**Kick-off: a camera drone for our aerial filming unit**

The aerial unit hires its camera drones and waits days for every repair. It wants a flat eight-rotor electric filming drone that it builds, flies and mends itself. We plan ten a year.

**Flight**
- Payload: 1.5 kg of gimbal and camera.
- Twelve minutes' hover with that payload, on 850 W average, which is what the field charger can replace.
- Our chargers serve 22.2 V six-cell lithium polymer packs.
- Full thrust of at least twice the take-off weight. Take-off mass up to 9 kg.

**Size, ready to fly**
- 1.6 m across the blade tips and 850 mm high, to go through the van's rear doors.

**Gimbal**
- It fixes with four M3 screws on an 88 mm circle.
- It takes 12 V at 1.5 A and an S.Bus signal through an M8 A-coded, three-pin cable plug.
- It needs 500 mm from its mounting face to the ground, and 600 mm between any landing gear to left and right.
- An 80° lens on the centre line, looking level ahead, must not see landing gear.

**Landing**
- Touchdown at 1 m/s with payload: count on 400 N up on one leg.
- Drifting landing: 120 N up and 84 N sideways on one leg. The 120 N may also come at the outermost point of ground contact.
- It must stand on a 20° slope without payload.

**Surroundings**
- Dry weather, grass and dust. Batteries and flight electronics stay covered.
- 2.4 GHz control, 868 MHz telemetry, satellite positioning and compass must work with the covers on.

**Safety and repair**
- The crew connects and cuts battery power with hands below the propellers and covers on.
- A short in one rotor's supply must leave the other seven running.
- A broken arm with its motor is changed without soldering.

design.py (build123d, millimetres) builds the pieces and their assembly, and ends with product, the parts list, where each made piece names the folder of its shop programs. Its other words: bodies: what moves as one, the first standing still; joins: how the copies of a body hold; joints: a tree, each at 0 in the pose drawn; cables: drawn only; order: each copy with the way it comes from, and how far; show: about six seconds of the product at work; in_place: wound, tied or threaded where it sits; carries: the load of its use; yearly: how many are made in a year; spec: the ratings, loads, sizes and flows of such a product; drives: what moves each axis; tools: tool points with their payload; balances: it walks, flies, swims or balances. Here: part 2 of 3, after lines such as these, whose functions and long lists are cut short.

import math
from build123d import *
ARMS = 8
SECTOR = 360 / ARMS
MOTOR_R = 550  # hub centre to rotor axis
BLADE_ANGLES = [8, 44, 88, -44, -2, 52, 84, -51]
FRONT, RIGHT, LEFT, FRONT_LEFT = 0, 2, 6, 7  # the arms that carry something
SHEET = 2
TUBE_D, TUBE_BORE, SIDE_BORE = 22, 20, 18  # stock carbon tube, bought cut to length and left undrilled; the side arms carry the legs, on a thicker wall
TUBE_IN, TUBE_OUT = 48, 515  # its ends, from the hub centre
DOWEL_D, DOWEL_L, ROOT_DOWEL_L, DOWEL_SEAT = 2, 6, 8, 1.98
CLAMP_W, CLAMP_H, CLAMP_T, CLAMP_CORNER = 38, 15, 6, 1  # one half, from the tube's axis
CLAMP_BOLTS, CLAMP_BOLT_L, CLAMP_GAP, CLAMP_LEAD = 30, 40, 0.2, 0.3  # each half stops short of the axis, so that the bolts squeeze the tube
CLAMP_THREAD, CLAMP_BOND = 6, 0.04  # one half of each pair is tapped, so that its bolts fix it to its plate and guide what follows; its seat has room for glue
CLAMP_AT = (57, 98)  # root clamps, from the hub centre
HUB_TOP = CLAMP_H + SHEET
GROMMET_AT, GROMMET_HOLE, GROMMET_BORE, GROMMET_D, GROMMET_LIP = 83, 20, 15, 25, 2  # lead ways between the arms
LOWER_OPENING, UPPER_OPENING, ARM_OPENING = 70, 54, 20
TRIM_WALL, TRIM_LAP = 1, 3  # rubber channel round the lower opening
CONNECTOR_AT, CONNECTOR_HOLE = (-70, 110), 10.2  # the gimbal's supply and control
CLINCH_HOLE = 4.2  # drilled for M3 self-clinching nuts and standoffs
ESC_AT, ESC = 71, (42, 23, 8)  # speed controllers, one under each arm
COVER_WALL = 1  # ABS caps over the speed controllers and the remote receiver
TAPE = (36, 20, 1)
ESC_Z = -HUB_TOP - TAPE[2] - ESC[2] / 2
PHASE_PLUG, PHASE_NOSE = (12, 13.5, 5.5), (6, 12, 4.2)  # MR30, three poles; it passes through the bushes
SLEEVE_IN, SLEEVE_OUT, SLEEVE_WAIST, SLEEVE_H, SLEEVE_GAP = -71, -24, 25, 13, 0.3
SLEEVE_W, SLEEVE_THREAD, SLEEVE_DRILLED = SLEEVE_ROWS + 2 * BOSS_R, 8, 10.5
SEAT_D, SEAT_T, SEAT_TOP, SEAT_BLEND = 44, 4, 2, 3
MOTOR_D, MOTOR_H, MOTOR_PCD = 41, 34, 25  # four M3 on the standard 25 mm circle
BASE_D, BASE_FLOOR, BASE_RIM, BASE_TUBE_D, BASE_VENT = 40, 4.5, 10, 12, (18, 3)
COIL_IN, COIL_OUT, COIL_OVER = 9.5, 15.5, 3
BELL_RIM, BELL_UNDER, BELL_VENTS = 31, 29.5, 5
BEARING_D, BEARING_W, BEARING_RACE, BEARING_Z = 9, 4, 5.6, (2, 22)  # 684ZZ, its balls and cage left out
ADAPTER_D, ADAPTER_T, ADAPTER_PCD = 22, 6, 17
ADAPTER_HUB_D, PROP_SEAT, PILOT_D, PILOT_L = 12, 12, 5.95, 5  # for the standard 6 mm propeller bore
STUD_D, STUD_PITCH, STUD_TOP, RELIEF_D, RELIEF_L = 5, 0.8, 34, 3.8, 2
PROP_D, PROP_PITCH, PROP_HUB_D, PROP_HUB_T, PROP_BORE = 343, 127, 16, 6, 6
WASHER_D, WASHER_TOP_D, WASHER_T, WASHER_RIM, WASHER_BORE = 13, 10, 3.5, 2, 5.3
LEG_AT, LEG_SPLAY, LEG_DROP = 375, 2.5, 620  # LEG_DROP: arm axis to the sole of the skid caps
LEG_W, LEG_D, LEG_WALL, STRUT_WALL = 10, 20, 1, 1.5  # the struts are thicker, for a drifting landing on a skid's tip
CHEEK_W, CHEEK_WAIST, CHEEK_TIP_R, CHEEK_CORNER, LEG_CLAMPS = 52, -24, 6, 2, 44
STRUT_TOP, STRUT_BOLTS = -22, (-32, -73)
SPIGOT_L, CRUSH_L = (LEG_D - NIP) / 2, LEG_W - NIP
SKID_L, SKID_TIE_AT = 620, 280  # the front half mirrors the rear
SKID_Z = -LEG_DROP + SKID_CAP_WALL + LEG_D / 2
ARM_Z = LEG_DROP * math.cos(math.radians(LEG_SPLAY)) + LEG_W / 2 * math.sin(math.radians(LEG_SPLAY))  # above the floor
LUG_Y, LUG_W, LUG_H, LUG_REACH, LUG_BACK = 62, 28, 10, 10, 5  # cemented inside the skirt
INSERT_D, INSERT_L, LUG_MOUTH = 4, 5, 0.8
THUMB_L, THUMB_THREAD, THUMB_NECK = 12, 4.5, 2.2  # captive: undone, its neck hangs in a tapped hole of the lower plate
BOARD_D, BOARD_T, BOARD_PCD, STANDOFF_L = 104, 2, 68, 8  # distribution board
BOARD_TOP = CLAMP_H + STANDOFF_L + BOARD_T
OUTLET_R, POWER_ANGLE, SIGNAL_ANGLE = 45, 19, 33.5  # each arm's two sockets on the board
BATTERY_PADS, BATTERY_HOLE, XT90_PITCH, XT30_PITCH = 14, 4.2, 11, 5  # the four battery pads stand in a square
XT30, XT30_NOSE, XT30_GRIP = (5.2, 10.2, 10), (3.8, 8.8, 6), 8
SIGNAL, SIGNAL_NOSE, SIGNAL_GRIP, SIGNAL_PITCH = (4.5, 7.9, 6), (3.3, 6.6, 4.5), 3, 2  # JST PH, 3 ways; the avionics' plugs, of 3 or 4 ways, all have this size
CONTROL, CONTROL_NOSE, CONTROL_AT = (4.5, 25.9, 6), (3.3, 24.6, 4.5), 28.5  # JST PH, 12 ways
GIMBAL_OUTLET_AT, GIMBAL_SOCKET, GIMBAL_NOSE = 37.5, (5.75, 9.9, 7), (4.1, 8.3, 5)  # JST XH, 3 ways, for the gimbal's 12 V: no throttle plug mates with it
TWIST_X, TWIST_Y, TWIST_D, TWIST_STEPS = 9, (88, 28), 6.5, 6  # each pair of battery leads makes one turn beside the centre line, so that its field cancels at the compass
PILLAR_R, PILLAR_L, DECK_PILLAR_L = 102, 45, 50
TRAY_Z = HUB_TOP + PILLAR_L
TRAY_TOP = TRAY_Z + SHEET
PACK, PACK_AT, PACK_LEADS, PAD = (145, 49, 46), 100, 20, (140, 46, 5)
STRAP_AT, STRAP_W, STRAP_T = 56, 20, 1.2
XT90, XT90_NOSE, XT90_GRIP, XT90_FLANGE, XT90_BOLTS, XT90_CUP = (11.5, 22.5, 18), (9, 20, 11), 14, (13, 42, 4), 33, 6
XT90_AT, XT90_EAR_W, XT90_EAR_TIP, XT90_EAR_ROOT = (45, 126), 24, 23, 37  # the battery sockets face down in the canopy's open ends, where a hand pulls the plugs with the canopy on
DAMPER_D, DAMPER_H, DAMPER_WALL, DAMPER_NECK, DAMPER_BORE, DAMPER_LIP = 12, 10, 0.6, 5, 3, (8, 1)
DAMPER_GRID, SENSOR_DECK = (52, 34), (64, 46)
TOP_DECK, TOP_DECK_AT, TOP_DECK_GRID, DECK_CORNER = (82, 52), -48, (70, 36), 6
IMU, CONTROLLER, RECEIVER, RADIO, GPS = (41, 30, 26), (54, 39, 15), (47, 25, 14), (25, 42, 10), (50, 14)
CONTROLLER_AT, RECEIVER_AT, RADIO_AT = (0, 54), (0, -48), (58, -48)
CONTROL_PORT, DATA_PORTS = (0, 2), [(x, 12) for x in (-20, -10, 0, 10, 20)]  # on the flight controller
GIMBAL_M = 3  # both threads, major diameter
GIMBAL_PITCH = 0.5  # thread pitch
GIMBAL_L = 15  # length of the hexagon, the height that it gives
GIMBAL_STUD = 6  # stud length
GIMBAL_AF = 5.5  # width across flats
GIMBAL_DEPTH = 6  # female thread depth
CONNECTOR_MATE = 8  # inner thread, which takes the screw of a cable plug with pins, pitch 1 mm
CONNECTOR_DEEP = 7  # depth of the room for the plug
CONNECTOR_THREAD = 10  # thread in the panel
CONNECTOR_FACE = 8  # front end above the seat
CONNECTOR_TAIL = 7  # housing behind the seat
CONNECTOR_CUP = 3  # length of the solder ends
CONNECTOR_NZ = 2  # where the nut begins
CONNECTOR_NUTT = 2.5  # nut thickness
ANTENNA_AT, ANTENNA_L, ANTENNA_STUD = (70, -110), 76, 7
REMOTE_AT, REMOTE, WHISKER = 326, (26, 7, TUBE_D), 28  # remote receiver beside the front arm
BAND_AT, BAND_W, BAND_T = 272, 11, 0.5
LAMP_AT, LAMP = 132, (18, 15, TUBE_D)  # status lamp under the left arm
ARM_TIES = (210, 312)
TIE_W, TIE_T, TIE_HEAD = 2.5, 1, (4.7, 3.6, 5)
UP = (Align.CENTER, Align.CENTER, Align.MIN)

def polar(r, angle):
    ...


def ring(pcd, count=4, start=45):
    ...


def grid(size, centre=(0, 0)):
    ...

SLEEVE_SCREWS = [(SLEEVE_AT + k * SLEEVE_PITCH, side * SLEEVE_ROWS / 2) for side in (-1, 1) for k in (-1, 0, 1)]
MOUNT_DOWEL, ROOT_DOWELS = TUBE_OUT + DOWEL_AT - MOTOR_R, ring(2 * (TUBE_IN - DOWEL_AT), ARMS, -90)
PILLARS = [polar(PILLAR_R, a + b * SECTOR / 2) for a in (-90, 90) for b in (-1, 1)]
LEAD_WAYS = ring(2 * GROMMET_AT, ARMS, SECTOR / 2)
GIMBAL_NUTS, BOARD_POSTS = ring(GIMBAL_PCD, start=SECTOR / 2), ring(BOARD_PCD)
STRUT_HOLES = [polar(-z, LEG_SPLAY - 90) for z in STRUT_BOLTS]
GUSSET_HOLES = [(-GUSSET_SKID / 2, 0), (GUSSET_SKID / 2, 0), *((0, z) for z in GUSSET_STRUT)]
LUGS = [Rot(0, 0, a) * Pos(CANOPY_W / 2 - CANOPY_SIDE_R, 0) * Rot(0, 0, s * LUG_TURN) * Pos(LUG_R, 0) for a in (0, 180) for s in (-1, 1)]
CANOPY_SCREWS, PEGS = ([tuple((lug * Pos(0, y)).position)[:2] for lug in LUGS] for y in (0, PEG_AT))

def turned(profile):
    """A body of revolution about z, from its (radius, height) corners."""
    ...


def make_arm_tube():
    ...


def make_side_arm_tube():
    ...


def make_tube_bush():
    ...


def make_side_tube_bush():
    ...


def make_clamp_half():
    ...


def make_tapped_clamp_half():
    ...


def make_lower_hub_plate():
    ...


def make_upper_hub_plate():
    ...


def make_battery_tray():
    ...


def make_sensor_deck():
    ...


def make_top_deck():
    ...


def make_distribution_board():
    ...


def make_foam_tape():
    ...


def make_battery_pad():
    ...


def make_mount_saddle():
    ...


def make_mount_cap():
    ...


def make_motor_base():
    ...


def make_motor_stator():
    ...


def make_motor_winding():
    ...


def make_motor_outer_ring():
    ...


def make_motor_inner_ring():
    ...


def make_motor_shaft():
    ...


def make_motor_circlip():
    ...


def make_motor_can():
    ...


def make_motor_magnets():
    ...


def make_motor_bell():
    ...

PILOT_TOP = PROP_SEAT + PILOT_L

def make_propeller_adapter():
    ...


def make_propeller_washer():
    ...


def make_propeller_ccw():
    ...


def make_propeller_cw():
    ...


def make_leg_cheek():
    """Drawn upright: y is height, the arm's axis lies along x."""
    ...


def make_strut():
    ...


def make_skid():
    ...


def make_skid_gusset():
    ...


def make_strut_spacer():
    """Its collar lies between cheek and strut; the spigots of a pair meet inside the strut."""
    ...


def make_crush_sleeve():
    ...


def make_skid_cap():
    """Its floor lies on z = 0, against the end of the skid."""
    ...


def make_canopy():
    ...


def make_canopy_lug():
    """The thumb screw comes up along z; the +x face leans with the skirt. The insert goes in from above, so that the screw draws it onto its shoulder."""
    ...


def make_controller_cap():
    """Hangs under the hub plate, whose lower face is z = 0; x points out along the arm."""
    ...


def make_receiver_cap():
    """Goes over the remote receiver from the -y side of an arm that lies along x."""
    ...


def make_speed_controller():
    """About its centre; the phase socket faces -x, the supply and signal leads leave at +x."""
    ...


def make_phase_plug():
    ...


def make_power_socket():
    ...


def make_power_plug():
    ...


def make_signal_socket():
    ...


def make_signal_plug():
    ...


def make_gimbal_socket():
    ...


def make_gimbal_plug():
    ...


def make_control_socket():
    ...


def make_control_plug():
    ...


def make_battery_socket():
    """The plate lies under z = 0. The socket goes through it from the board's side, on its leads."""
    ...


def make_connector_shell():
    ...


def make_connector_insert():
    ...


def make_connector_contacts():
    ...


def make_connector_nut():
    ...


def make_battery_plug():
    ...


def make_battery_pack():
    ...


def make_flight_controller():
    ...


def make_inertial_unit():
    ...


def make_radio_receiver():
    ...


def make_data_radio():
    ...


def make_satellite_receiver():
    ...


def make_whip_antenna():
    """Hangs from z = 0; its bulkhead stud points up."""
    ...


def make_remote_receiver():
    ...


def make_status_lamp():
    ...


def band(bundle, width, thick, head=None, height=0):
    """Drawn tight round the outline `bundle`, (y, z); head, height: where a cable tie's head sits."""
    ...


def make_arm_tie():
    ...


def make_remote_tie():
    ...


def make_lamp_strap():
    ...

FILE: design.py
def make_lead_band():
    with BuildSketch() as bundle:
        Circle(TUBE_D / 2)
        Rectangle(TUBE_D / 2, TUBE_D / 2, align=(Align.MAX, Align.MAX))  # the lead runs in this corner
        fillet(bundle.vertices().group_by(Axis.X)[0].sort_by(Axis.Y)[0], 3)
    return band(bundle.sketch, BAND_W, BAND_T)


def make_skid_tie():
    return band(Rectangle(LEG_W, LEG_D), TIE_W, TIE_T, LEG_W / 2)


def wrapped(width, height, corner):
    """A box, with rounded lower edges, and the plate that lies on it; the plate's far face is at 0."""
    with BuildSketch() as bundle:
        Rectangle(width, height, align=(Align.CENTER, Align.MAX))
        fillet(bundle.vertices().group_by(Axis.Y)[0], corner)
    return bundle.sketch


def make_controller_tie():
    return band(wrapped(ESC[1] + 2 * COVER_WALL, SHEET + TAPE[2] + ESC[2] + COVER_WALL, 1.5 + COVER_WALL), TIE_W, TIE_T, ESC[1] / 2 + COVER_WALL, ESC_Z + CLAMP_H)


def make_battery_strap():
    return band(wrapped(PACK[1], SHEET + PAD[2] + PACK[2], 2), STRAP_W, STRAP_T)


# ================================================================ Standard parts

def sleeve(d, bore, length):
    return turned([(bore / 2, 0), (d / 2, 0), (d / 2, length), (bore / 2, length)])


def screw(d, length, button=True):
    """ISO 7380 button head or ISO 4762 cap head, M2.5 or M3."""
    head, high, key = {(2.5, True): (4.7, 1.4, 1.5), (3, True): (5.7, 1.65, 2), (2.5, False): (4.5, 2.5, 2), (3, False): (5.5, 3, 2.5)}[d, button]
    crown = [(head / 2, 0.15 * high), (0.45 * head, 0.42 * high), (0.34 * head, 0.78 * high), (0.21 * head, high)] if button else [(head / 2, 0.9 * high), (0.45 * head, high)]
    with BuildPart() as body:
        add(turned([(0, -length), (0.38 * d, -length), (d / 2, 0.12 * d - length), (d / 2, 0), (head / 2, 0), *crown, (0, high)]))
        with BuildSketch(Plane.XY.offset(high)):
            RegularPolygon(key / 2, 6, major_radius=False)
        extrude(amount=-0.55 * high, mode=Mode.SUBTRACT)
    return body.part


def hexagon(flats, d, length, collar=0):
    """A nut or pillar; collar: the height of a lock nut's nylon ring."""
    with BuildPart() as body:
        with BuildSketch():
            RegularPolygon(flats / 2, 6, major_radius=False)
        extrude(amount=length)
        if collar:
            with Locations((0, 0, length)):
                Cone(0.47 * flats, 0.4 * flats, collar, align=UP)
        Cylinder(d / 2, length + collar, align=UP, mode=Mode.SUBTRACT)
    return body.part


def make_clamp_bolt():
    return screw(3, CLAMP_BOLT_L, button=False)


def make_gusset_bolt():
    return screw(3, 20)


def make_sleeve_screw():
    return screw(2.5, 20)


def make_motor_screw():
    return screw(3, 8)


def make_adapter_screw():
    return screw(2.5, 10, button=False)


def make_panel_screw():
    return screw(3, 6)


def make_deck_screw():
    return screw(3, 10)


def make_lock_nut():
    return hexagon(5.5, 3, 2.4, 1.6)


def make_propeller_nut():
    return hexagon(8, STUD_D, 4.7, 1.5)


def make_antenna_nut():
    return hexagon(10, 6, 3.2)


def make_gimbal_standoff():
    up, down = (Align.CENTER, Align.CENTER, Align.MIN), (Align.CENTER, Align.CENTER, Align.MAX)
    with BuildPart() as standoff:
        Cylinder(0.59 * GIMBAL_AF, GIMBAL_L, align=up)
        chamfer(standoff.edges().filter_by(GeomType.CIRCLE), 0.08 * GIMBAL_AF)  # turned ends, which cut the hexagon's corners
        with BuildSketch():
            RegularPolygon(GIMBAL_AF / 2, 6, major_radius=False, rotation=30)
        extrude(amount=GIMBAL_L, mode=Mode.INTERSECT)
        with Locations((0, 0, GIMBAL_L)):
            Cylinder(GIMBAL_M / 2, GIMBAL_DEPTH, align=down, mode=Mode.SUBTRACT)  # female thread, at its major diameter
        Cylinder(GIMBAL_M / 2 - 0.65 * GIMBAL_PITCH, 1.5 * GIMBAL_PITCH, align=down)  # undercut
        with Locations((0, 0, -1.5 * GIMBAL_PITCH)):
            Cylinder(GIMBAL_M / 2, GIMBAL_STUD - 1.5 * GIMBAL_PITCH, align=down)  # stud
        chamfer(standoff.edges().group_by(Axis.Z)[0], 0.6 * GIMBAL_PITCH)
    return standoff.part


def make_tray_pillar():
    return hexagon(5.5, 3, PILLAR_L)


def make_deck_pillar():
    return hexagon(5.5, 3, DECK_PILLAR_L)


def make_board_standoff():
    return sleeve(CLINCH_HOLE, 3, STANDOFF_L)


def make_gimbal_nut():
    return turned([(1.5, -0.9), (CLINCH_HOLE / 2, -0.9), (CLINCH_HOLE / 2, 0), (6.3 / 2, 0), (6.3 / 2, 1.5), (1.5, 1.5)])


def edge_guard(bore, hole, outside, lip):
    """A rubber ring whose groove takes a plate that lies on z = 0."""
    with BuildPart() as guard:
        with BuildSketch(Plane.XZ) as section:
            Polygon(*((d / 2, z) for d, z in ((bore, -lip), (outside, -lip), (outside, 0), (hole, 0), (hole, SHEET), (outside, SHEET),
                                              (outside, SHEET + lip), (bore, SHEET + lip))), align=None)
            levels = section.vertices().group_by(Axis.Y)
            fillet(levels[0] + levels[-1], 0.4 * lip)
        revolve(axis=Axis.Z)
    return guard.part


def make_grommet():
    return edge_guard(GROMMET_BORE, GROMMET_HOLE, GROMMET_D, GROMMET_LIP)


def make_edge_trim():
    return edge_guard(LOWER_OPENING - 2 * TRIM_WALL, LOWER_OPENING, LOWER_OPENING + 2 * TRIM_LAP, TRIM_WALL)


def dowel(length):
    r = DOWEL_D / 2
    return turned([(0, 0), (r - 0.2, 0), (r, 0.2), (r, length - 0.2), (r - 0.2, length), (0, length)])


def make_dowel():
    return dowel(DOWEL_L)


def make_root_dowel():
    return dowel(ROOT_DOWEL_L)


def make_insert():
    return turned([(1.5, 0), (1.5, -INSERT_L), (INSERT_D / 2, -INSERT_L), (INSERT_D / 2, 0)])


def make_damper():
    """Its lower neck snaps into the tray, whose top is z = 0, and its upper neck into the deck."""
    bore, neck, lip, t, middle = DAMPER_BORE / 2, DAMPER_NECK / 2, DAMPER_LIP[0] / 2, DAMPER_LIP[1], DAMPER_H / 2
    with BuildPart() as damper:
        with BuildSketch(Plane.XZ):
            with BuildLine():
                end = Polyline((lip - DAMPER_WALL, t + DAMPER_WALL), (bore, t), (bore, -SHEET - t), (lip - t / 2, -SHEET - t), (lip, -SHEET), (neck, -SHEET), (neck, 0), (lip, 0), (lip, t))
                for k, r in ((0, DAMPER_D / 2 - DAMPER_WALL), (1, DAMPER_D / 2)):
                    TangentArc((r, middle), end @ k, tangent=(0, -1))
                Line((DAMPER_D / 2 - DAMPER_WALL, middle), (DAMPER_D / 2, middle))
            make_face()
        revolve(axis=Axis.Z)
        mirror(about=Plane.XY.offset(middle))
    return damper.part


def make_thumb_screw():
    with BuildPart() as body:
        add(turned([(0, -THUMB_L), (1.2, -THUMB_L), (1.5, 0.3 - THUMB_L), (1.5, THUMB_THREAD - THUMB_L), (THUMB_NECK / 2, THUMB_THREAD - THUMB_L), (THUMB_NECK / 2, 0),
                    (3, 0), (3, 5), (6, 5), (6, 7.5), (0, 7.5)]))
        with Locations((0, 0, 5)), PolarLocations(6, 24):
            Box(0.6, 0.6, 2.5, rotation=(0, 0, 45), align=UP, mode=Mode.SUBTRACT)  # knurl
    return body.part


# ================================================================ Places

FLIP = Rot(180, 0, 0)
HUB = Pos(0, 0, ARM_Z)
ARM = [HUB * Rot(0, 0, k * SECTOR - 90) for k in range(ARMS)]
MOUNT = [arm * Pos(MOTOR_R, 0) for arm in ARM]
MOTOR = [mount * Pos(0, 0, SEAT_TOP) for mount in MOUNT]
ROTOR = [Pos(motor.position) * Rot(0, 0, angle) for motor, angle in zip(MOTOR, BLADE_ANGLES)]
BELL_TOP = [rotor * Pos(0, 0, MOTOR_H) for rotor in ROTOR]
LEG = [ARM[k] * Pos(LEG_AT, 0) for k in (RIGHT, LEFT)]
STRUT = [leg * Rot(0, -LEG_SPLAY, 0) for leg in LEG]
SKID = [strut * Pos(0, 0, SKID_Z) for strut in STRUT]
ON_TRAY = HUB * Pos(0, 0, TRAY_TOP)
ON_BOARD = [Pos(0, 0, BOARD_TOP) * Rot(0, 0, angle) * Pos(OUTLET_R, 0) for angle in (POWER_ANGLE, SIGNAL_ANGLE)]
CONTROL_SOCKET = HUB * Pos(0, CONTROL_AT, BOARD_TOP) * Rot(0, 0, 90)
SENSORS = ON_TRAY * Pos(0, 0, DAMPER_H + SHEET)
ROOF = ON_TRAY * Pos(0, TOP_DECK_AT, DECK_PILLAR_L + SHEET)
TAPED = [ON_TRAY * Pos(*CONTROLLER_AT), ON_TRAY * Pos(*RECEIVER_AT), ON_TRAY * Pos(*RADIO_AT), SENSORS, ROOF]
ON_CONTROLLER, ON_RECEIVER, ON_RADIO, ON_IMU, ON_GPS = (place * Pos(0, 0, TAPE[2]) for place in TAPED)
CONTROL_PLUGS = [CONTROL_SOCKET * Pos(0, 0, CONTROL[2]), ON_CONTROLLER * Pos(*CONTROL_PORT, CONTROLLER[2]) * Rot(0, 0, 90)]
DATA_PLUGS = [*(ON_CONTROLLER * Pos(x, y, CONTROLLER[2]) * Rot(0, 0, 90) for x, y in DATA_PORTS), ON_RECEIVER * Pos(0, 0, RECEIVER[2]) * Rot(0, 0, 90)]
PACKS = [ON_TRAY * Rot(0, 0, a) * Pos(0, PACK_AT) for a in (0, 180)]
ENDS = [HUB * Rot(0, 0, a) for a in (0, 180)]  # tail and nose
BATTERY_SOCKETS = [end * Pos(*XT90_AT, CLAMP_H) * Rot(0, 180, 0) for end in ENDS]  # an XT90 has minus at its cut end, which points away from the hub
GIMBAL_OUTLET = HUB * Pos(0, GIMBAL_OUTLET_AT, BOARD_TOP) * Rot(0, 0, 90)
CONNECTOR = HUB * Pos(*CONNECTOR_AT, -CLAMP_H) * FLIP

# The tapped halves lie under the arms' roots, and in front of the side arms at the legs
TAPPED_HALVES = [*(arm * Pos(r, 0) * Rot(90, 90, 0) for arm in ARM for r in CLAMP_AT),
                 *(HUB * Pos(side * (LEG_AT + x), 0) * Rot(0, 90, 0) for side in (1, -1) for x in (LEG_CLAMPS / 2, -LEG_CLAMPS / 2))]
PLAIN_ARMS, SIDE_ARMS = [ARM[k] for k in range(ARMS) if k not in (RIGHT, LEFT)], [ARM[RIGHT], ARM[LEFT]]
TUBE_ENDS = [Pos(TUBE_IN, 0) * Rot(0, 90, 0), Pos(TUBE_OUT, 0) * Rot(0, 0, 180) * Rot(0, 90, 0)]

# Bolted joints: where the head bears, with z out of the work, and the thickness that is gripped
HUB_BOLTS = [(arm * Pos(r, side * CLAMP_BOLTS / 2, -HUB_TOP) * FLIP, 2 * HUB_TOP) for arm in ARM for r in CLAMP_AT for side in (-1, 1)]
LEG_BOLTS = [(HUB * Pos(side * (LEG_AT + x), -HUB_TOP, z) * Rot(90, 0, 0), 2 * HUB_TOP) for side in (1, -1) for x, z in (*grid((LEG_CLAMPS, CLAMP_BOLTS)), *STRUT_HOLES)]
GUSSET_BOLTS = [(skid * Pos(LEG_W / 2 + SHEET, y, z) * Rot(0, 90, 0), LEG_W + 2 * SHEET) for skid in SKID for y, z in GUSSET_HOLES]
BOLTED = [*HUB_BOLTS, *LEG_BOLTS, *GUSSET_BOLTS]
PANEL_SCREWS = [*(HUB * Pos(x, y, BOARD_TOP) for x, y in BOARD_POSTS), *(place * Pos(0, side * XT90_BOLTS / 2) for place in BATTERY_SOCKETS for side in (-1, 1))]


def both_ends(places, length):
    """Screws through a plate into each end of pillars: the lower ones first."""
    return [*(place * Pos(0, 0, -SHEET) * FLIP for place in places), *(place * Pos(0, 0, length + SHEET) for place in places)]


TRAY_PILLARS = [HUB * Pos(x, y, HUB_TOP) for x, y in PILLARS]
DECK_PILLARS = [ON_TRAY * Pos(x, y) for x, y in grid(TOP_DECK_GRID, (0, TOP_DECK_AT))]
DAMPERS = [ON_TRAY * Pos(x, y) for x, y in grid(DAMPER_GRID)]

if __name__ == "__main__":
    tube, side_tube, bush, side_bush = make_arm_tube(), make_side_arm_tube(), make_tube_bush(), make_side_tube_bush()
    clamp, tapped_clamp, mount_dowel, root_dowel = make_clamp_half(), make_tapped_clamp_half(), make_dowel(), make_root_dowel()
    saddle, cap, adapter, washer = make_mount_saddle(), make_mount_cap(), make_propeller_adapter(), make_propeller_washer()
    base, stator, winding, outer_ring, inner_ring = make_motor_base(), make_motor_stator(), make_motor_winding(), make_motor_outer_ring(), make_motor_inner_ring()
    shaft, circlip, can, magnets, bell = make_motor_shaft(), make_motor_circlip(), make_motor_can(), make_motor_magnets(), make_motor_bell()
    ccw, cw, propeller_nut = make_propeller_ccw(), make_propeller_cw(), make_propeller_nut()
    cheek, strut, skid, gusset, spacer, skid_cap = make_leg_cheek(), make_strut(), make_skid(), make_skid_gusset(), make_strut_spacer(), make_skid_cap()
    esc, esc_cap, esc_tie, phase_plug, tape, arm_tie = make_speed_controller(), make_controller_cap(), make_controller_tie(), make_phase_plug(), make_foam_tape(), make_arm_tie()
    power_socket, power_plug, signal_socket, signal_plug, control_plug = make_power_socket(), make_power_plug(), make_signal_socket(), make_signal_plug(), make_control_plug()
    pack, pad, strap, battery_socket, battery_plug = make_battery_pack(), make_battery_pad(), make_battery_strap(), make_battery_socket(), make_battery_plug()
    tray_pillar, deck_pillar, damper, standoff = make_tray_pillar(), make_deck_pillar(), make_damper(), make_board_standoff()
    grommet, gimbal_nut, gimbal_standoff, crush_sleeve = make_grommet(), make_gimbal_nut(), make_gimbal_standoff(), make_crush_sleeve()
    lug, insert, thumb_screw, nut = make_canopy_lug(), make_insert(), make_thumb_screw(), make_lock_nut()
    clamp_bolt, gusset_bolt, panel_screw, deck_screw = make_clamp_bolt(), make_gusset_bolt(), make_panel_screw(), make_deck_screw()
    sleeve_screw, motor_screw, adapter_screw = make_sleeve_screw(), make_motor_screw(), make_adapter_screw()

    assembly = Compound(children=[
        HUB * Pos(0, 0, -HUB_TOP) * make_lower_hub_plate(),  # Lower hub plate-1
        HUB * Pos(0, 0, CLAMP_H) * make_upper_hub_plate(),  # Upper hub plate-1
        *[HUB * Pos(x, y, z) * grommet for z in (-HUB_TOP, CLAMP_H) for x, y in LEAD_WAYS],  # Grommet
        HUB * Pos(0, 0, -HUB_TOP) * make_edge_trim(),  # Edge trim-1
        *[HUB * Pos(x, y, -CLAMP_H) * gimbal_nut for x, y in GIMBAL_NUTS],  # Gimbal nut
        *[HUB * Pos(x, y, -HUB_TOP) * FLIP * gimbal_standoff for x, y in GIMBAL_NUTS],  # Gimbal standoff
        CONNECTOR * make_connector_shell(),  # Connector shell-1
        CONNECTOR * make_connector_insert(),  # Connector insert-1
        CONNECTOR * make_connector_contacts(),  # Connector contacts-1
        CONNECTOR * make_connector_nut(),  # Connector nut-1
        *[place * tapped_clamp for place in TAPPED_HALVES],  # Tapped clamp half
        *[place * Rot(0, 0, 180) * clamp for place in TAPPED_HALVES],  # Clamp half
        *[HUB * Pos(x, y, -HUB_TOP) * root_dowel for x, y in ROOT_DOWELS],  # Root dowel
        *[mount * Pos(MOUNT_DOWEL, 0, -SLEEVE_H) * mount_dowel for mount in MOUNT],  # Dowel
        *[place * clamp_bolt for place, _ in (*HUB_BOLTS, *LEG_BOLTS)],  # Clamp bolt
        *[place * Pos(0, 0, -grip) * FLIP * nut for place, grip in BOLTED],  # Lock nut
        *[arm * tube for arm in PLAIN_ARMS],  # Arm tube
        *[arm * side_tube for arm in SIDE_ARMS],  # Side arm tube
        *[arm * end * bush for arm in PLAIN_ARMS for end in TUBE_ENDS],  # Tube bush
        *[arm * end * side_bush for arm in SIDE_ARMS for end in TUBE_ENDS],  # Side tube bush
        *[mount * saddle for mount in MOUNT],  # Mount saddle
        *[mount * cap for mount in MOUNT],  # Mount cap
        *[mount * Pos(x, y, SLEEVE_H) * sleeve_screw for mount in MOUNT for x, y in SLEEVE_SCREWS],  # Sleeve screw
        *[motor * Pos(x, y, -SEAT_T) * FLIP * motor_screw for motor in MOTOR for x, y in ring(MOTOR_PCD)],  # Motor screw
        *[motor * base for motor in MOTOR],  # Motor base
        *[motor * stator for motor in MOTOR],  # Motor stator
        *[motor * winding for motor in MOTOR],  # Motor winding
        *[motor * Pos(0, 0, z) * outer_ring for motor in MOTOR for z in BEARING_Z],  # Motor bearing outer ring
        *[rotor * Pos(0, 0, z) * inner_ring for rotor in ROTOR for z in BEARING_Z],  # Motor bearing inner ring
        *[rotor * shaft for rotor in ROTOR],  # Motor shaft
        *[rotor * circlip for rotor in ROTOR],  # Motor circlip
        *[rotor * can for rotor in ROTOR],  # Motor can
        *[rotor * magnets for rotor in ROTOR],  # Motor magnets
        *[rotor * bell for rotor in ROTOR],  # Motor bell
        *[top * adapter for top in BELL_TOP],  # Propeller adapter
        *[top * Pos(x, y, ADAPTER_T) * adapter_screw for top in BELL_TOP for x, y in ring(ADAPTER_PCD)],  # Adapter screw
        *[top * Pos(0, 0, PROP_SEAT) * ccw for top in BELL_TOP[0::2]],  # Propeller CCW
        *[top * Pos(0, 0, PROP_SEAT) * cw for top in BELL_TOP[1::2]],  # Propeller CW
        *[top * Pos(0, 0, PROP_SEAT + PROP_HUB_T) * washer for top in BELL_TOP],  # Propeller washer
        *[top * Pos(0, 0, PROP_SEAT + PROP_HUB_T + WASHER_T) * propeller_nut for top in BELL_TOP],  # Propeller nut
        *[leg * Pos(0, y) * Rot(90, 0, 0) * cheek for leg in LEG for y in (HUB_TOP, -CLAMP_H)],  # Leg cheek
        *[place * strut for place in STRUT],  # Strut
        *[place * Pos(0, side * CLAMP_H, z) * Rot(side * 90, 0, 0) * spacer for place in STRUT for side in (1, -1) for z in STRUT_BOLTS],  # Strut spacer
        *[place * skid for place in SKID],  # Skid
        *[place * Pos(x, 0) * Rot(90, 90, 0) * gusset for place in SKID for x in (LEG_W / 2, -LEG_W / 2 - SHEET)],  # Skid gusset
        *[place * gusset_bolt for place, _ in GUSSET_BOLTS],  # Gusset bolt
        *[place * Pos(0, 0, -(grip + CRUSH_L) / 2) * crush_sleeve for place, grip in GUSSET_BOLTS],  # Crush sleeve
        *[place * Pos(0, side * SKID_L / 2) * Rot(-side * 90, 0, 0) * skid_cap for place in SKID for side in (1, -1)],  # Skid cap
        *[arm * Pos(ESC_AT, 0, -HUB_TOP) * FLIP * tape for arm in ARM],  # Foam tape
        *[place * Rot(0, 0, turn) * tape for place, turn in zip(TAPED, (0, 0, 90, 0, 0))],  # Foam tape
        *[arm * Pos(ESC_AT, 0, ESC_Z) * esc for arm in ARM],  # Speed controller
        *[arm * Pos(ESC_AT, 0, -HUB_TOP) * esc_cap for arm in ARM],  # Controller cap
        *[arm * Pos(ESC_AT, 0, -CLAMP_H) * esc_tie for arm in ARM],  # Controller tie
        *[arm * Pos(ESC_AT - ESC[0] / 2, 0, ESC_Z) * Rot(0, -90, 0) * phase_plug for arm in ARM],  # Phase plug
        HUB * Pos(0, 0, BOARD_TOP - BOARD_T) * make_distribution_board(),  # Distribution board-1
        *[HUB * Pos(x, y, CLAMP_H) * standoff for x, y in BOARD_POSTS],  # Board standoff
        *[place * panel_screw for place in PANEL_SCREWS],  # Panel screw
        *[arm * ON_BOARD[0] * power_socket for arm in ARM],  # Power socket
        *[arm * ON_BOARD[0] * Pos(0, 0, XT30[2]) * power_plug for arm in ARM],  # Power plug
        *[arm * ON_BOARD[1] * signal_socket for arm in ARM],  # Signal socket
        *[place * signal_plug for place in (*(arm * ON_BOARD[1] * Pos(0, 0, SIGNAL[2]) for arm in ARM), *DATA_PLUGS)],  # Signal plug
        GIMBAL_OUTLET * make_gimbal_socket(),  # Gimbal socket-1
        GIMBAL_OUTLET * Pos(0, 0, GIMBAL_SOCKET[2]) * make_gimbal_plug(),  # Gimbal plug-1
        CONTROL_SOCKET * make_control_socket(),  # Control socket-1
        *[place * control_plug for place in CONTROL_PLUGS],  # Control plug
        *[place * tray_pillar for place in TRAY_PILLARS],  # Tray pillar
        HUB * Pos(0, 0, TRAY_Z) * make_battery_tray(),  # Battery tray-1
        *[place * deck_pillar for place in DECK_PILLARS],  # Deck pillar
        *[place * deck_screw for place in (*both_ends(TRAY_PILLARS, PILLAR_L), *both_ends(DECK_PILLARS, DECK_PILLAR_L))],  # Deck screw
        *[place * damper for place in DAMPERS],  # Damper
        SENSORS * Pos(0, 0, -SHEET) * make_sensor_deck(),  # Sensor deck-1
        ROOF * Pos(0, 0, -SHEET) * make_top_deck(),  # Top deck-1
        ON_CONTROLLER * make_flight_controller(),  # Flight controller-1
        ON_RECEIVER * make_radio_receiver(),  # Radio receiver-1
        ON_RADIO * make_data_radio(),  # Data radio-1
        ON_IMU * make_inertial_unit(),  # Inertial unit-1
        ON_GPS * make_satellite_receiver(),  # Satellite receiver-1
        *[place * battery_socket for place in BATTERY_SOCKETS],  # Battery socket
        *[place * Pos(0, 0, XT90[2]) * battery_plug for place in BATTERY_SOCKETS],  # Battery plug
        *[place * pad for place in PACKS],  # Battery pad
        *[place * Pos(0, 0, PAD[2]) * pack for place in PACKS],  # Battery pack
        *[place * Pos(x, 0, -SHEET) * FLIP * strap for place in PACKS for x in (-STRAP_AT, STRAP_AT)],  # Battery strap
        HUB * Pos(*ANTENNA_AT, -HUB_TOP) * make_whip_antenna(),  # Whip antenna-1
        HUB * Pos(*ANTENNA_AT, -CLAMP_H) * make_antenna_nut(),  # Antenna nut-1
        ARM[FRONT] * Pos(REMOTE_AT, 0) * make_remote_receiver(),  # Remote receiver-1
        ARM[FRONT] * Pos(REMOTE_AT, 0) * make_receiver_cap(),  # Receiver cap-1
        ARM[FRONT] * Pos(REMOTE_AT, 0) * make_remote_tie(),  # Remote tie-1
        ARM[FRONT] * Pos(BAND_AT, 0) * make_lead_band(),  # Lead band-1
        ARM[LEFT] * Pos(LAMP_AT, 0) * Rot(90, 0, 0) * make_status_lamp(),  # Status lamp-1
        ARM[LEFT] * Pos(LAMP_AT, 0) * Rot(90, 0, 0) * make_lamp_strap(),  # Lamp strap-1
        *[ARM[FRONT_LEFT] * Pos(r, 0) * Rot(-90, 0, 0) * arm_tie for r in ARM_TIES],  # Arm tie
        SKID[0] * Pos(0, SKID_TIE_AT) * Rot(0, 0, 90) * make_skid_tie(),  # Skid tie-1
        HUB * make_canopy(),  # Canopy-1
        *[HUB * place * Pos(0, 0, -CLAMP_H) * lug for place in LUGS],  # Canopy lug
        *[HUB * place * Pos(0, 0, LUG_H - CLAMP_H) * insert for place in LUGS],  # Insert
        *[HUB * place * Pos(0, 0, -HUB_TOP) * FLIP * thumb_screw for place in LUGS],  # Thumb screw
    ])


# ================================================================ Leads

def lead(d, colour, *corners):
    """A cable from end to end by way of corners, each rounded to a little over three diameters."""
    points, through = [Vector(c) for c in corners], []
    through.append((points[0], points[1] - points[0]))
    for before, corner, after in zip(points, points[1:], points[2:]):
        come, go = (corner - before).normalized(), (after - corner).normalized()
        half = math.radians(come.get_angle(go)) / 2
        radius = max(3.1 * d, 7)
        back = radius * math.tan(half)
        middle = corner + (go - come).normalized() * radius * (1 / math.cos(half) - 1)
        through += [(corner - come * back, come), (middle, come + go), (corner + go * back, go)]
    through.append((points[-1], points[-1] - points[-2]))
    through = [a for a, b in zip(through, through[1:]) if (a[0] - b[0]).length > 1] + through[-1:]
    return {"d": d, "finish": f"{colour} rubber",
            "through": [["frame", [round(v, 2) for v in at], [round(v, 3) for v in way.normalized()]] for at, way in through]}


def at(place, x=0, y=0, z=0):
    return (place * Pos(x, y, z)).position


def arm_leads(arm):
    """Three phases inside the tube; supply and signal round the clamp bolt and up through the plates' grommets."""
    phase_z, plug_end, esc_end = SEAT_TOP + BASE_FLOOR + BASE_VENT[1] / 2, ESC_AT - ESC[0] / 2 - PHASE_PLUG[0], ESC_AT + ESC[0] / 2
    turn, rise, across = plug_end - 10, LEAD_WAYS[0][0] - 1.5, LEAD_WAYS[0][1]
    for y in (-2.6, 0, 2.6):
        yield lead(2.3, "black", *(at(arm, x, y, z) for x, z in ((MOTOR_R - COIL_OUT + 0.6, phase_z), (MOTOR_R - SEAT_D / 2, phase_z), (TUBE_OUT - 6, 0),
                                                                 (turn, 0), (turn, ESC_Z), (plug_end, ESC_Z))))
    power_top, signal_top = XT30[2] + XT30_GRIP, SIGNAL[2] + SIGNAL_GRIP
    for d, colour, start, out, side, place, pin, top in ((3.4, "red", 4, 12, across - 1, ON_BOARD[0], -XT30_PITCH / 2, power_top),
                                                         (3.4, "black", -1, 16, across + 3, ON_BOARD[0], XT30_PITCH / 2, power_top),
                                                         (1.6, "white", 9, 8, across - 4, ON_BOARD[1], 0, signal_top)):
        yield lead(d, colour, at(arm, esc_end, start, ESC_Z), at(arm, esc_end + out, start, ESC_Z), at(arm, esc_end + out, side, ESC_Z), at(arm, rise, side, ESC_Z),
                   at(arm, rise, side, BOARD_TOP + top + 11.7), at(arm * place, 0, pin, top + 11.7), at(arm * place, 0, pin, top))


def battery_leads(end):
    """From the pack down inside the canopy and up into its plug; from the socket's cups over the arm, twisted together, to the middle of the board."""
    x, out, pack_z, plug_z = XT90_AT[0], PACK[0] / 2 + 17, TRAY_TOP + PACK_LEADS, CLAMP_H - XT90[2] - XT90_GRIP
    low, high, pad = plug_z - 17, TRAY_Z - 10, BATTERY_PADS / 2
    for colour, side in (("red", -1), ("black", 1)):
        y, pole = PACK_AT + side * XT90_PITCH / 2, XT90_AT[1] + side * XT90_PITCH / 2
        yield lead(5, colour, *(at(end, *p) for p in ((PACK[0] / 2, y, pack_z), (out, y, pack_z), (out - 4, pole, 25), (out - 4, pole, low), (x, pole, low), (x, pole, plug_z))))
        turn = [(k / TWIST_STEPS, *polar(-side * TWIST_D / 2, 360 * k / TWIST_STEPS)) for k in range(TWIST_STEPS + 1)]
        twist = [(TWIST_X + across, TWIST_Y[0] + part * (TWIST_Y[1] - TWIST_Y[0]), high + up) for part, across, up in turn]
        yield lead(5, colour, *(at(end, *p) for p in ((x, pole, HUB_TOP + XT90_FLANGE[2] + XT90_CUP), (x, pole, high), *twist,
                                                      (-side * pad, pad, high), (-side * pad, pad, BOARD_TOP))))


def gimbal_lead():
    """Supply and control, from the board under the battery leads to the socket in the lower plate."""
    high = TRAY_Z - 16
    return lead(3, "grey", at(GIMBAL_OUTLET, z=GIMBAL_SOCKET[2] + SIGNAL_GRIP), at(HUB, 0, GIMBAL_OUTLET_AT, high), at(HUB, 0, 85, high), at(HUB, -25, CONNECTOR_AT[1], high),
                at(HUB, *CONNECTOR_AT, high), at(CONNECTOR, z=-CONNECTOR_TAIL - CONNECTOR_CUP))


def avionics_leads():
    into = lambda place, high: (at(place, z=high), at(place, z=SIGNAL_GRIP))
    over = lambda start, place, high: (start, Vector(start.X, start.Y, at(place, z=high).Z), *into(place, high))
    lamp, receiver, gps, imu, radio, remote = DATA_PLUGS
    front, left, beside = ARM[FRONT], ARM[LEFT], -0.39 * TUBE_D
    yield lead(3.5, "grey", *over(at(CONTROL_PLUGS[0], z=SIGNAL_GRIP), CONTROL_PLUGS[1], 18))
    yield lead(2, "black", *over(at(ON_IMU, 10, 8, IMU[2]), imu, 33))
    for colour, pin in (("black", -SIGNAL_PITCH), ("red", 0), ("white", SIGNAL_PITCH)):
        yield lead(1.2, colour, *over(at(ON_RECEIVER, pin - 18, 6, RECEIVER[2]), Pos(pin, 0) * receiver, 28))
    yield lead(2, "black", at(ON_GPS, 0, GPS[0] / 2, 4), *into(gps, at(ON_GPS, z=4).Z - gps.position.Z))
    yield lead(2, "black", at(ON_RADIO, -6, 14, RADIO[2]), at(ON_RADIO, -6, 14, 28), at(ON_TRAY, 34, -12, 29), at(ON_TRAY, 34, 40, 29), *into(radio, 13))
    yield lead(2, "black", at(HUB, *ANTENNA_AT, ANTENNA_STUD - HUB_TOP), at(HUB, *ANTENNA_AT, 25), at(ON_RADIO, 30, 0, -18), at(ON_RADIO, 30, 0, 5), at(ON_RADIO, RADIO[0] / 2, 0, 5))
    yield lead(1.6, "black", at(left, LAMP_AT - LAMP[0] / 2, -6, -17), at(left, 112, -8, -17), at(left, 110, -26, -17), at(left, 109, -26, 28),
               at(left, 90, -50, TRAY_TOP + 29), *into(lamp, 13))
    yield lead(1.6, "black", at(front, REMOTE_AT - REMOTE[0] / 2, -15, 4), at(front, REMOTE_AT - 24, -23, 8), at(front, BAND_AT + 20, -19, 0), at(front, BAND_AT + 11, beside, beside),
               at(front, 150, beside, beside), at(front, 135, -19, beside), at(front, 135, -19, 30), at(front, 115, 0, TRAY_Z - 4), at(front, CONTROL_AT, 0, TRAY_Z - 4),
               at(front, CONTROL_AT, 0, TRAY_TOP + 28), *into(remote, 13))


# ================================================================ Product

def copies(name, first, last=None):
    return [f"{name}-{n}" for n in range(first, (last or first) + 1)]


def share(name, k, each=1):
    """The copies that belong to arm or leg k."""
    return copies(name, k * each + 1, (k + 1) * each)

def made(name, material, finish, **more):
    return {name: {"folder": name.lower().replace(" ", "_"), "material": material, "finish": finish, **more}}


def bought(name, what, material, finish, grams, **more):
    return {name: {"bought": what, "material": material, "finish": finish, "grams": grams, **more}}


def standard(name, what, finish="blackened steel"):
    return {name: {"bought": what, "finish": finish}}


def threads(d, pitch, places, z0, z1, male=False):
    return [{"male": male, "d": d, "pitch": pitch, "from": [x, y, z0], "to": [x, y, z1]} for x, y in places]


def put(names, way, travel=60):
    return {"put": names, "from": [round(v, 5) for v in way], "travel": travel}


def tied(names):
    return {"put": names, "in_place": "tied"}


ALUMINIUM, CARBON, GRAPHITE, BLACK = "aluminium 6061-T6", "#34353e plastic", "#34353e anodised", "black anodised"
MOTOR_UNIT = "brushless outrunner motor 3515, 350 KV, 22.2 V, 20 A, shaft 4"
CONNECTOR_UNIT = "circular connector M8 A, 3 pins, panel, rear mount, 60 V, 3 A"
AXIS, ABOVE, BELOW, AHEAD, ASTERN = [(0, 0)], (0, 0, 1), (0, 0, -1), (0, -1, 0), (0, 1, 0)
TUBES = [*copies("Arm tube", 1, 2), "Side arm tube-1", *copies("Arm tube", 3, 5), "Side arm tube-2", "Arm tube-6"]
BUSHES = [share("Side tube bush" if name.startswith("Side") else "Tube bush", int(name[-1]) - 1, 2) for name in TUBES]
PROPELLERS = [f"Propeller {'CW' if k % 2 else 'CCW'}-{k // 2 + 1}" for k in range(ARMS)]
TAPED_UNITS = [("Battery tray-1", "Flight controller-1"), ("Battery tray-1", "Radio receiver-1"), ("Battery tray-1", "Data radio-1"),
               ("Sensor deck-1", "Inertial unit-1"), ("Top deck-1", "Satellite receiver-1")]


def along(place, x=0, y=0, z=0):
    return at(place, x, y, z) - place.position


def motor_fixed(k):
    return [*share("Motor base", k), *share("Motor stator", k), *share("Motor winding", k), *share("Motor bearing outer ring", k, 2)]


def motor_turning(k):
    return [*(f"Motor {part}-{k + 1}" for part in ("bell", "can", "magnets", "shaft", "circlip")), *share("Motor bearing inner ring", k, 2)]


def arm_joins(k):
    n, tube = k + 1, TUBES[k]
    return [*([bush, tube, "glue"] for bush in BUSHES[k]),
            [f"Root dowel-{n}", "Lower hub plate-1", "press"], [f"Dowel-{n}", f"Mount saddle-{n}", "press"],
            *([half, tube, "clamp"] for half in (*share("Tapped clamp half", k, 2), *share("Clamp half", k, 2), f"Mount saddle-{n}", f"Mount cap-{n}")),
            [f"Foam tape-{n}", "Lower hub plate-1", "glue"], [f"Foam tape-{n}", f"Speed controller-{n}", "glue"],
            [f"Controller tie-{n}", f"Controller cap-{n}", "tie"],
            [f"Phase plug-{n}", f"Speed controller-{n}", "press"],
            *([f"{kind} socket-{n}", "Distribution board-1", "solder"] for kind in ("Power", "Signal")),
            *([f"{kind} plug-{n}", f"{kind} socket-{n}", "press"] for kind in ("Power", "Signal"))]


def leg_joins(k):
    """The tapped halves are glued to the side arm in the same jig as its bushes, and so place and clock the leg."""
    tube = f"Side arm tube-{k + 1}"
    return [*([half, tube, "glue"] for half in share("Tapped clamp half", ARMS + k, 2)), *([half, tube, "clamp"] for half in share("Clamp half", ARMS + k, 2)),
            *([cap, f"Skid-{k + 1}", "press"] for cap in share("Skid cap", k, 2))]


def arm_steps(k):
    """The mount, its screws only started, slides onto the tube, and the arm into the hub's open clamps, each up to its dowel."""
    n, inward, outward = k + 1, along(ARM[k], -1), along(ARM[k], 1)
    leg_halves = [put(share("Tapped clamp half", ARMS + (k == LEFT), 2), AHEAD, 30)] if k in (RIGHT, LEFT) else []
    return [{"group": f"arm {n}", "steps": [
                {"put": [TUBES[k]]}, put(BUSHES[k][:1], inward, 15), put(BUSHES[k][1:], outward, 15), *leg_halves,
                {"group": f"drive {n}", "steps": [
                    {"put": [f"Mount saddle-{n}"]}, put([f"Dowel-{n}"], BELOW, 15), put([f"Mount cap-{n}"], ABOVE, 15), put(share("Sleeve screw", k, len(SLEEVE_SCREWS)), ABOVE, 30),
                    put(motor_fixed(k) + motor_turning(k), ABOVE, 20), put(share("Motor screw", k, 4), BELOW, 25),
                    put([f"Propeller adapter-{n}"], ABOVE, 15), put(share("Adapter screw", k, 4), ABOVE, 45)]},
                put([f"@drive {n}"], outward, 60)]},
            put([f"@arm {n}"], outward, 80)]


def leg_steps(k):
    """The front cheek is screwed to the arm's tapped halves, and the rest hangs on its bolts."""
    gussets, spacers, (rear, front) = share("Skid gusset", k, 2), share("Strut spacer", k, 4), share("Leg cheek", k, 2)[::(-1) ** k]
    first, second, outward = along(LEG[k], y=1), along(LEG[k], y=-1), along(SKID[k], 1)
    bolts, nuts = (copies(name, 33 + 6 * k, 38 + 6 * k) for name in ("Clamp bolt", "Lock nut"))
    return [{"group": f"leg {k + 1}", "steps": [
                {"put": [f"Skid-{k + 1}"]}, put([f"Skid cap-{2 * k + 1}"], first, 20), put([f"Skid cap-{2 * k + 2}"], second, 20), put([f"Strut-{k + 1}"], along(SKID[k], z=1), 20),
                put(share("Crush sleeve", k, 4), -outward, 20), put(spacers[:2], first, 20), put(spacers[2:], second, 20),
                put(gussets[:1], outward, 20), put(gussets[1:], -outward, 20), put(share("Gusset bolt", k, 4), outward, 30), put(copies("Lock nut", 45 + 4 * k, 48 + 4 * k), -outward, 15)]},
            put([front], AHEAD, 20), put(bolts[:4], AHEAD, 50), put(share("Clamp half", ARMS + k, 2), ASTERN, 40),
            put([f"@leg {k + 1}"], ASTERN, 40), put(bolts[4:], AHEAD, 50), put([rear], ASTERN, 20), put(nuts, ASTERN, 20)]


product = {
    "name": "Octocopter camera drone",
    "yearly": 10,
    "pieces": {
        **made("Lower hub plate", ALUMINIUM, BLACK, threads=threads(3, 0.5, CANOPY_SCREWS, 0, SHEET)),
        **made("Upper hub plate", ALUMINIUM, BLACK), **made("Battery tray", "carbon fibre", CARBON),
        **made("Sensor deck", "phenolic laminate", "black plastic"), **made("Top deck", "phenolic laminate", "black plastic"),
        **made("Clamp half", ALUMINIUM, BLACK),
        **made("Tapped clamp half", ALUMINIUM, BLACK, threads=[{"male": False, "d": 3, "pitch": 0.5, "from": [x, -CLAMP_H, 0], "to": [x, CLAMP_THREAD - CLAMP_H, 0]}
                                                               for x in (-CLAMP_BOLTS / 2, CLAMP_BOLTS / 2)]),
        **made("Tube bush", "ABS", "black plastic"), **made("Side tube bush", "ABS", "black plastic"),
        **made("Mount saddle", ALUMINIUM, BLACK, threads=threads(2.5, 0.45, SLEEVE_SCREWS, -SLEEVE_GAP, -SLEEVE_GAP - SLEEVE_THREAD)),
        **made("Mount cap", ALUMINIUM, BLACK),
        **made("Propeller adapter", "aluminium 7075-T6", BLACK, threads=threads(STUD_D, STUD_PITCH, AXIS, STUD_TOP, PILOT_TOP + RELIEF_L, male=True)),
        **made("Propeller washer", ALUMINIUM, BLACK),
        **made("Leg cheek", ALUMINIUM, BLACK), **made("Strut", "aluminium 7075-T6", GRAPHITE), **made("Skid", ALUMINIUM, GRAPHITE),
        **made("Skid gusset", ALUMINIUM, BLACK), **made("Strut spacer", ALUMINIUM, BLACK), **made("Crush sleeve", ALUMINIUM, BLACK),
        **made("Canopy", "ABS", "#17171b plastic"), **made("Canopy lug", "ABS", "black plastic"),
        **made("Controller cap", "ABS", "black plastic"), **made("Receiver cap", "ABS", "black plastic"),
        **made("Distribution board", "FR4", "green"), **made("Foam tape", "foam", "grey foam"), **made("Battery pad", "foam", "black foam"),
        **bought("Arm tube", f"roll-wrapped carbon fibre tube {TUBE_D} x {TUBE_BORE}, matt twill, {TUBE_OUT - TUBE_IN} long", "carbon fibre", CARBON, 48),
        **bought("Side arm tube", f"roll-wrapped carbon fibre tube {TUBE_D} x {SIDE_BORE}, matt twill, {TUBE_OUT - TUBE_IN} long", "carbon fibre", CARBON, 91),
        **bought("Motor base", MOTOR_UNIT, "aluminium", "#8d8c94 anodised", 17, threads=threads(3, 0.5, ring(MOTOR_PCD), 0, BASE_FLOOR)),
        **bought("Motor stator", MOTOR_UNIT, "electrical steel", "steel", 41),
        **bought("Motor winding", MOTOR_UNIT, "copper", "copper", 33),
        **bought("Motor bearing outer ring", MOTOR_UNIT, "bearing steel", "steel", 0.7),
        **bought("Motor bearing inner ring", MOTOR_UNIT, "bearing steel", "steel", 0.3),
        **bought("Motor shaft", MOTOR_UNIT, "stainless steel", "stainless steel", 3.5),
        **bought("Motor circlip", MOTOR_UNIT, "spring steel", "blackened steel", 0.1),
        **bought("Motor can", MOTOR_UNIT, "steel", "#121014 paint", 21),
        **bought("Motor magnets", MOTOR_UNIT, "neodymium", "nickel", 20),
        **bought("Motor bell", MOTOR_UNIT, "aluminium", "#a9a8b0 anodised", 11, threads=threads(2.5, 0.45, ring(ADAPTER_PCD), MOTOR_H, BELL_UNDER)),
        **bought("Propeller CCW", "carbon propeller 13.5 x 5, anticlockwise, bore 6", "carbon fibre", "#4a4b55 plastic", 19),
        **bought("Propeller CW", "carbon propeller 13.5 x 5, clockwise, bore 6", "carbon fibre", "#4a4b55 plastic", 19),
        **bought("Speed controller", "brushless speed controller 40 A, 6S, opto, MR30 socket", "sleeved circuit board", "#1d3f8f plastic", 26),
        **bought("Flight controller", "multirotor flight controller, 8 outputs and S.Bus gimbal output, 5 V 2.5 W", "cased electronics", "#b3261e plastic", 70),
        **bought("Inertial unit", "inertial measurement unit, 5 V 0.5 W", "cased electronics", "#9a9da3 anodised", 40),
        **bought("Satellite receiver", "GPS receiver with compass, 5 V 0.3 W", "cased electronics", "white plastic", 33),
        **bought("Radio receiver", "2.4 GHz radio control receiver, 5 V 0.3 W", "cased electronics", "dark grey plastic", 14),
        **bought("Remote receiver", "2.4 GHz remote receiver with wire aerial, 0.1 W", "cased electronics", "black plastic", 4),
        **bought("Data radio", "868 MHz telemetry radio, 5 V 0.5 W", "cased electronics", "dark grey plastic", 15),
        **bought("Status lamp", "LED status lamp module, 5 V 0.5 W", "cased electronics", "black plastic", 8),
        **bought("Whip antenna", "868 MHz whip antenna with bulkhead stud", "sheathed wire", "black plastic", 6, threads=threads(6, 1, AXIS, 0, ANTENNA_STUD, male=True)),
        **bought("Battery pack", "lithium polymer battery pack 6S, 22.2 V, 5000 mAh, 25 C", "lithium polymer", "#2f5fb0 plastic", 700),
        **bought("Battery socket", "XT90 panel socket with two M3 nuts, 90 A", "PA6", "yellow plastic", 11,
                 threads=threads(3, 0.5, [(0, side * XT90_BOLTS / 2) for side in (-1, 1)], -SHEET, -SHEET - XT90_FLANGE[2])),
        **bought("Battery plug", "XT90 anti-spark plug, 90 A", "PA6", "yellow plastic", 8),
        **bought("Connector shell", CONNECTOR_UNIT, "brass, nickel plated", "nickel", 4.5,
                 threads=threads(CONNECTOR_THREAD, 0.75, AXIS, 0, CONNECTOR_FACE, male=True) + threads(CONNECTOR_MATE, 1, AXIS, CONNECTOR_FACE - CONNECTOR_DEEP, CONNECTOR_FACE)),
        **bought("Connector insert", CONNECTOR_UNIT, "pa66", "black plastic", 0.7), **bought("Connector contacts", CONNECTOR_UNIT, "brass, gold plated", "gold", 0.45),
        **bought("Connector nut", CONNECTOR_UNIT, "brass, nickel plated", "nickel", 1, threads=threads(CONNECTOR_THREAD, 0.75, AXIS, CONNECTOR_NZ, CONNECTOR_NZ + CONNECTOR_NUTT)),
        **bought("Gimbal standoff", "male-female hexagon standoff M3 x 15 + 6, 5.5 across flats, brass", "brass", "brass", 3.34,
                 threads=threads(GIMBAL_M, GIMBAL_PITCH, AXIS, -1.5 * GIMBAL_PITCH, -GIMBAL_STUD, male=True) + threads(GIMBAL_M, GIMBAL_PITCH, AXIS, GIMBAL_L, GIMBAL_L - GIMBAL_DEPTH)),
        **bought("Power socket", "XT30 upright board socket, 30 A", "PA6", "yellow plastic", 1),
        **bought("Power plug", "XT30 cable plug, 30 A", "PA6", "yellow plastic", 1),
        **bought("Phase plug", "MR30 three-pole cable plug, 30 A", "PA6", "yellow plastic", 1.5),
        **bought("Signal socket", "JST PH upright board socket, 3 ways", "PA6", "white plastic", 0.2),
        **bought("Signal plug", "JST PH size cable plug, keyed", "PA6", "white plastic", 0.2),
        **bought("Gimbal socket", "JST XH upright board socket, 3 ways, 3 A", "PA6", "white plastic", 0.3),
        **bought("Gimbal plug", "JST XH cable plug, 3 ways, 3 A", "PA6", "white plastic", 0.3),
        **bought("Control socket", "JST PH upright board socket, 12 ways", "PA6", "white plastic", 0.6),
        **bought("Control plug", "JST PH cable plug, 12 ways", "PA6", "white plastic", 0.6),
        **bought("Battery strap", "hook-and-loop strap 20 x 250", "webbing", "black fabric", 4, flexible=True),
        **bought("Lamp strap", "hook-and-loop strap 16 x 150", "webbing", "black fabric", 2, flexible=True),
        **bought("Lead band", "self-amalgamating tape, 11 wide", "rubber", "black rubber", 0.5, flexible=True),
        **{k: v for name in ("Controller tie", "Arm tie", "Remote tie", "Skid tie")
           for k, v in bought(name, "cable tie 2.5 x 160, nylon, 80 N", "pa66", "black plastic", 0.45, flexible=True).items()},
        **bought("Skid cap", "rubber end cap for tube 20 x 10", "rubber", "black rubber", 1),
        **bought("Grommet", "rubber grommet for a 20 mm hole, 20 x 15, 2 mm panel", "rubber", "black rubber", 2, flexible=True),
        **bought("Edge trim", "rubber U-channel edge trim for 2 mm panel, 220 long", "rubber", "black rubber", 2.6, flexible=True),
        **bought("Damper", "hollow silicone anti-vibration ball 12 x 10 for 5 mm holes, 30 Shore A, 0.4 N/mm", "silicone", "blue rubber", 0.5),
        **bought("Tray pillar", "hexagon standoff M3 x 45, female-female, aluminium", "aluminium", "red anodised", 2.4, threads=threads(3, 0.5, AXIS, 0, PILLAR_L)),
        **bought("Deck pillar", "hexagon standoff M3 x 50, female-female, aluminium", "aluminium", "red anodised", 2.6, threads=threads(3, 0.5, AXIS, 0, DECK_PILLAR_L)),
        **bought("Thumb screw", "captive knurled thumb screw M3 x 12, reduced shank, with collar, head 12 x 7.5", "stainless steel 303", "blackened steel", 3.7,
                 threads=threads(3, 0.5, AXIS, THUMB_THREAD - THUMB_L, -THUMB_L, male=True)),
        # Bolts have nylon lock nuts. Screws in tapped metal are set with medium thread lock, and the thumb screws have a nylon patch; neither is drawn
        # Torques, and what they put into the carbon wall:
        #   plain arms' roots 0.6 N m: 140 MPa of hoop stress; side arms' roots and legs 1.2 N m: 110 MPa, and 55 N m of grip against the 37 of a pitched landing
        #   sleeve screws 0.3 N m: 50 MPa, and 25 N m of grip
        **bought("Clamp bolt", "socket cap screw M3 x 40, threaded up to the head, class 12.9", "alloy steel", "blackened steel", 2.7, threads=threads(3, 0.5, AXIS, 0, -CLAMP_BOLT_L, male=True)),
        **standard("Gusset bolt", "ISO7380 M3x20"),
        **standard("Sleeve screw", "ISO7380 M2.5x20"), **standard("Motor screw", "ISO7380 M3x8"), **standard("Adapter screw", "ISO4762 M2.5x10"),
        **standard("Panel screw", "ISO7380 M3x6"), **standard("Deck screw", "ISO7380 M3x10"),
        **standard("Lock nut", "ISO10511 M3"), **standard("Propeller nut", "ISO7040 M5", "stainless steel"), **standard("Antenna nut", "ISO4035 M6", "brass"),
        **standard("Dowel", "ISO2338 2x6", "stainless steel"), **standard("Root dowel", "ISO2338 2x8", "stainless steel"), **standard("Insert", "INSERT M3x5", "brass"),
        **standard("Board standoff", "STANDOFF M3x8", "zinc steel"), **standard("Gimbal nut", "CLINCH M3", "zinc steel"),
    },
    "bodies": {"frame": ["Lower hub plate-1"],
               **{f"rotor {k + 1}": [*motor_turning(k), *share("Propeller adapter", k), *share("Adapter screw", k, 4), PROPELLERS[k],
                                     *share("Propeller washer", k), *share("Propeller nut", k)] for k in range(ARMS)}},
    "joins": [
        *(join for k in range(ARMS) for join in arm_joins(k)), *leg_joins(0), *leg_joins(1),
        *([name, "Lower hub plate-1", "press"] for name in copies("Gimbal nut", 1, 4)), *([name, "Upper hub plate-1", "press"] for name in copies("Board standoff", 1, 4)),
        *([f"Foam tape-{ARMS + n}", other, "glue"] for n, pair in enumerate(TAPED_UNITS, 1) for other in pair),
        ["Control socket-1", "Distribution board-1", "solder"], ["Control plug-1", "Control socket-1", "press"], ["Control plug-2", "Flight controller-1", "press"],
        *([name, "Flight controller-1", "press"] for name in copies("Signal plug", 9, 13)), ["Signal plug-14", "Radio receiver-1", "press"],
        ["Gimbal socket-1", "Distribution board-1", "solder"], ["Gimbal plug-1", "Gimbal socket-1", "press"], ["Connector insert-1", "Connector shell-1", "glue"],  # it comes potted
        *([f"Battery plug-{n}", f"Battery socket-{n}", "press"] for n in (1, 2)), *([f"Battery pad-{n}", "Battery tray-1", "glue"] for n in (1, 2)),
        *([strap, f"Battery pack-{k + 1}", "tie"] for k in (0, 1) for strap in share("Battery strap", k, 2)),
        ["Remote tie-1", TUBES[FRONT], "tie"], ["Remote tie-1", "Remote receiver-1", "tie"], ["Remote tie-1", "Receiver cap-1", "tie"], ["Lead band-1", TUBES[FRONT], "tie"],
        ["Lamp strap-1", TUBES[LEFT], "tie"], ["Lamp strap-1", "Status lamp-1", "tie"], ["Skid tie-1", "Skid-1", "tie"],
        *([name, TUBES[FRONT_LEFT], "tie"] for name in copies("Arm tie", 1, 2)),
        *([f"Canopy lug-{n}", "Canopy-1", "glue"] for n in range(1, 5)), *([f"Insert-{n}", f"Canopy lug-{n}", "press"] for n in range(1, 5)),
    ],
    "joints": [{"name": f"rotor {k + 1}", "type": "hinge", "on": "frame", "moves": f"rotor {k + 1}", "at": at(MOTOR[k]), "axis": ABOVE} for k in range(ARMS)],
    # 350 rpm/V gives 0.027 N m an ampere; winding, controller and leads have 0.15 ohm; the propeller takes 0.4 N m and gives 20 N at 6,500 rpm.
    # Full throttle is 6,900 rpm, 16.5 A and 22.5 N at 22.2 V, and would be 7,700 rpm, 21 A, 0.56 N m and 28 N on fresh packs,
    # where the flight controller holds it to 93%, or 0.5 N m. Hover with payload is 4,600 rpm.
    "drives": [{"joint": f"rotor {n}", "by": [f"Motor base-{n}", f"Motor bell-{n}"], "rated": 0.4, "peak": 0.5, "speed": 41400, "brake": False} for n in range(1, ARMS + 1)],
    "tools": [{"on": "Gimbal standoff-1", "at": at(HUB, z=-HUB_TOP - GIMBAL_L), "payload_kg": 1.5}],
    "balances": True,
    # Rails and what hangs on them:
    #   22.2 V, 39 A in hover, 156 A at most: two packs in parallel, each by an XT90 plug (78 of its 90 A) and a twisted 10 AWG pair to the distribution board
    #     these leads wear a second sleeve and the board's poles a coat of silicone; neither is drawn
    #     motors 1 to 8, 19 A each at most: 30 A blade fuse, XT30 outlet, 14 AWG pair, 40 A speed controller, MR30 plug, three 18 AWG phases inside the arm
    #     bulk capacitors and surge diode: 10 A fuse
    #   5 V, 1.5 A, from the board's first converter (2 A fuse), by the 12-core lead: flight controller, and from its ports, one lead each,
    #     inertial unit, satellite receiver, radio receiver (which feeds the remote receiver), data radio (coaxial lead to the whip) and status lamp
    #   12 V, 1.5 A, from the second converter (2 A fuse), by an XH plug and the 3-core lead: the gimbal's M8 socket under the hub, with the flight controller's S.Bus line
    #   Throttle signals: flight controller, 12-core lead, board, signal socket, speed controller. The motors have no brake or encoder.
    #   Stop: disarming by radio, or loss of the throttle signal, stops all eight speed controllers. The XT90 plugs are the hard disconnect:
    #     they go in last and come out first, from below the plane of the rotors, with the canopy on.
    #   Cells: the flight controller reads their voltage from the board's divider and lands at 3.5 V a cell. A cut-off or main fuse would drop the craft, so there is none.
    #     The two packs are charged and flown as a pair, within 0.1 V a cell.
    "cables": [*(cable for arm in ARM for cable in arm_leads(arm)),
               *(cable for end in ENDS for cable in battery_leads(end)),
               *avionics_leads(), gimbal_lead()],
    # Plugs and sockets come on their leads. The battery sockets' are soldered to the preheated board on the bench, and both go onto the upper plate together;
    # the 12-core lead's free plug passes up through the tray's slot. Here they go in bare
    "order": [
        {"put": ["Lower hub plate-1"]}, put([*copies("Gimbal nut", 1, 4), *copies("Root dowel", 1, 8), *copies("Grommet", 1, 8), "Edge trim-1"], ABOVE, 15),
        put(copies("Gimbal standoff", 1, 4), BELOW, 20), put(["Connector shell-1", "Connector insert-1", "Connector contacts-1"], ABOVE, 20), put(["Connector nut-1"], BELOW, 20),
        *(step for n in range(1, 5) for step in (put([f"Canopy lug-{n}"], ABOVE, 20), put([f"Insert-{n}"], ABOVE, 15), put([f"Thumb screw-{n}"], BELOW, 25))),
        *(step for k in range(2 * ARMS) for step in (put(share("Tapped clamp half", k), ABOVE, 50), put(share("Clamp bolt", k, 2), BELOW, 60))),
        put(copies("Clamp half", 1, 2 * ARMS), ABOVE, 40),
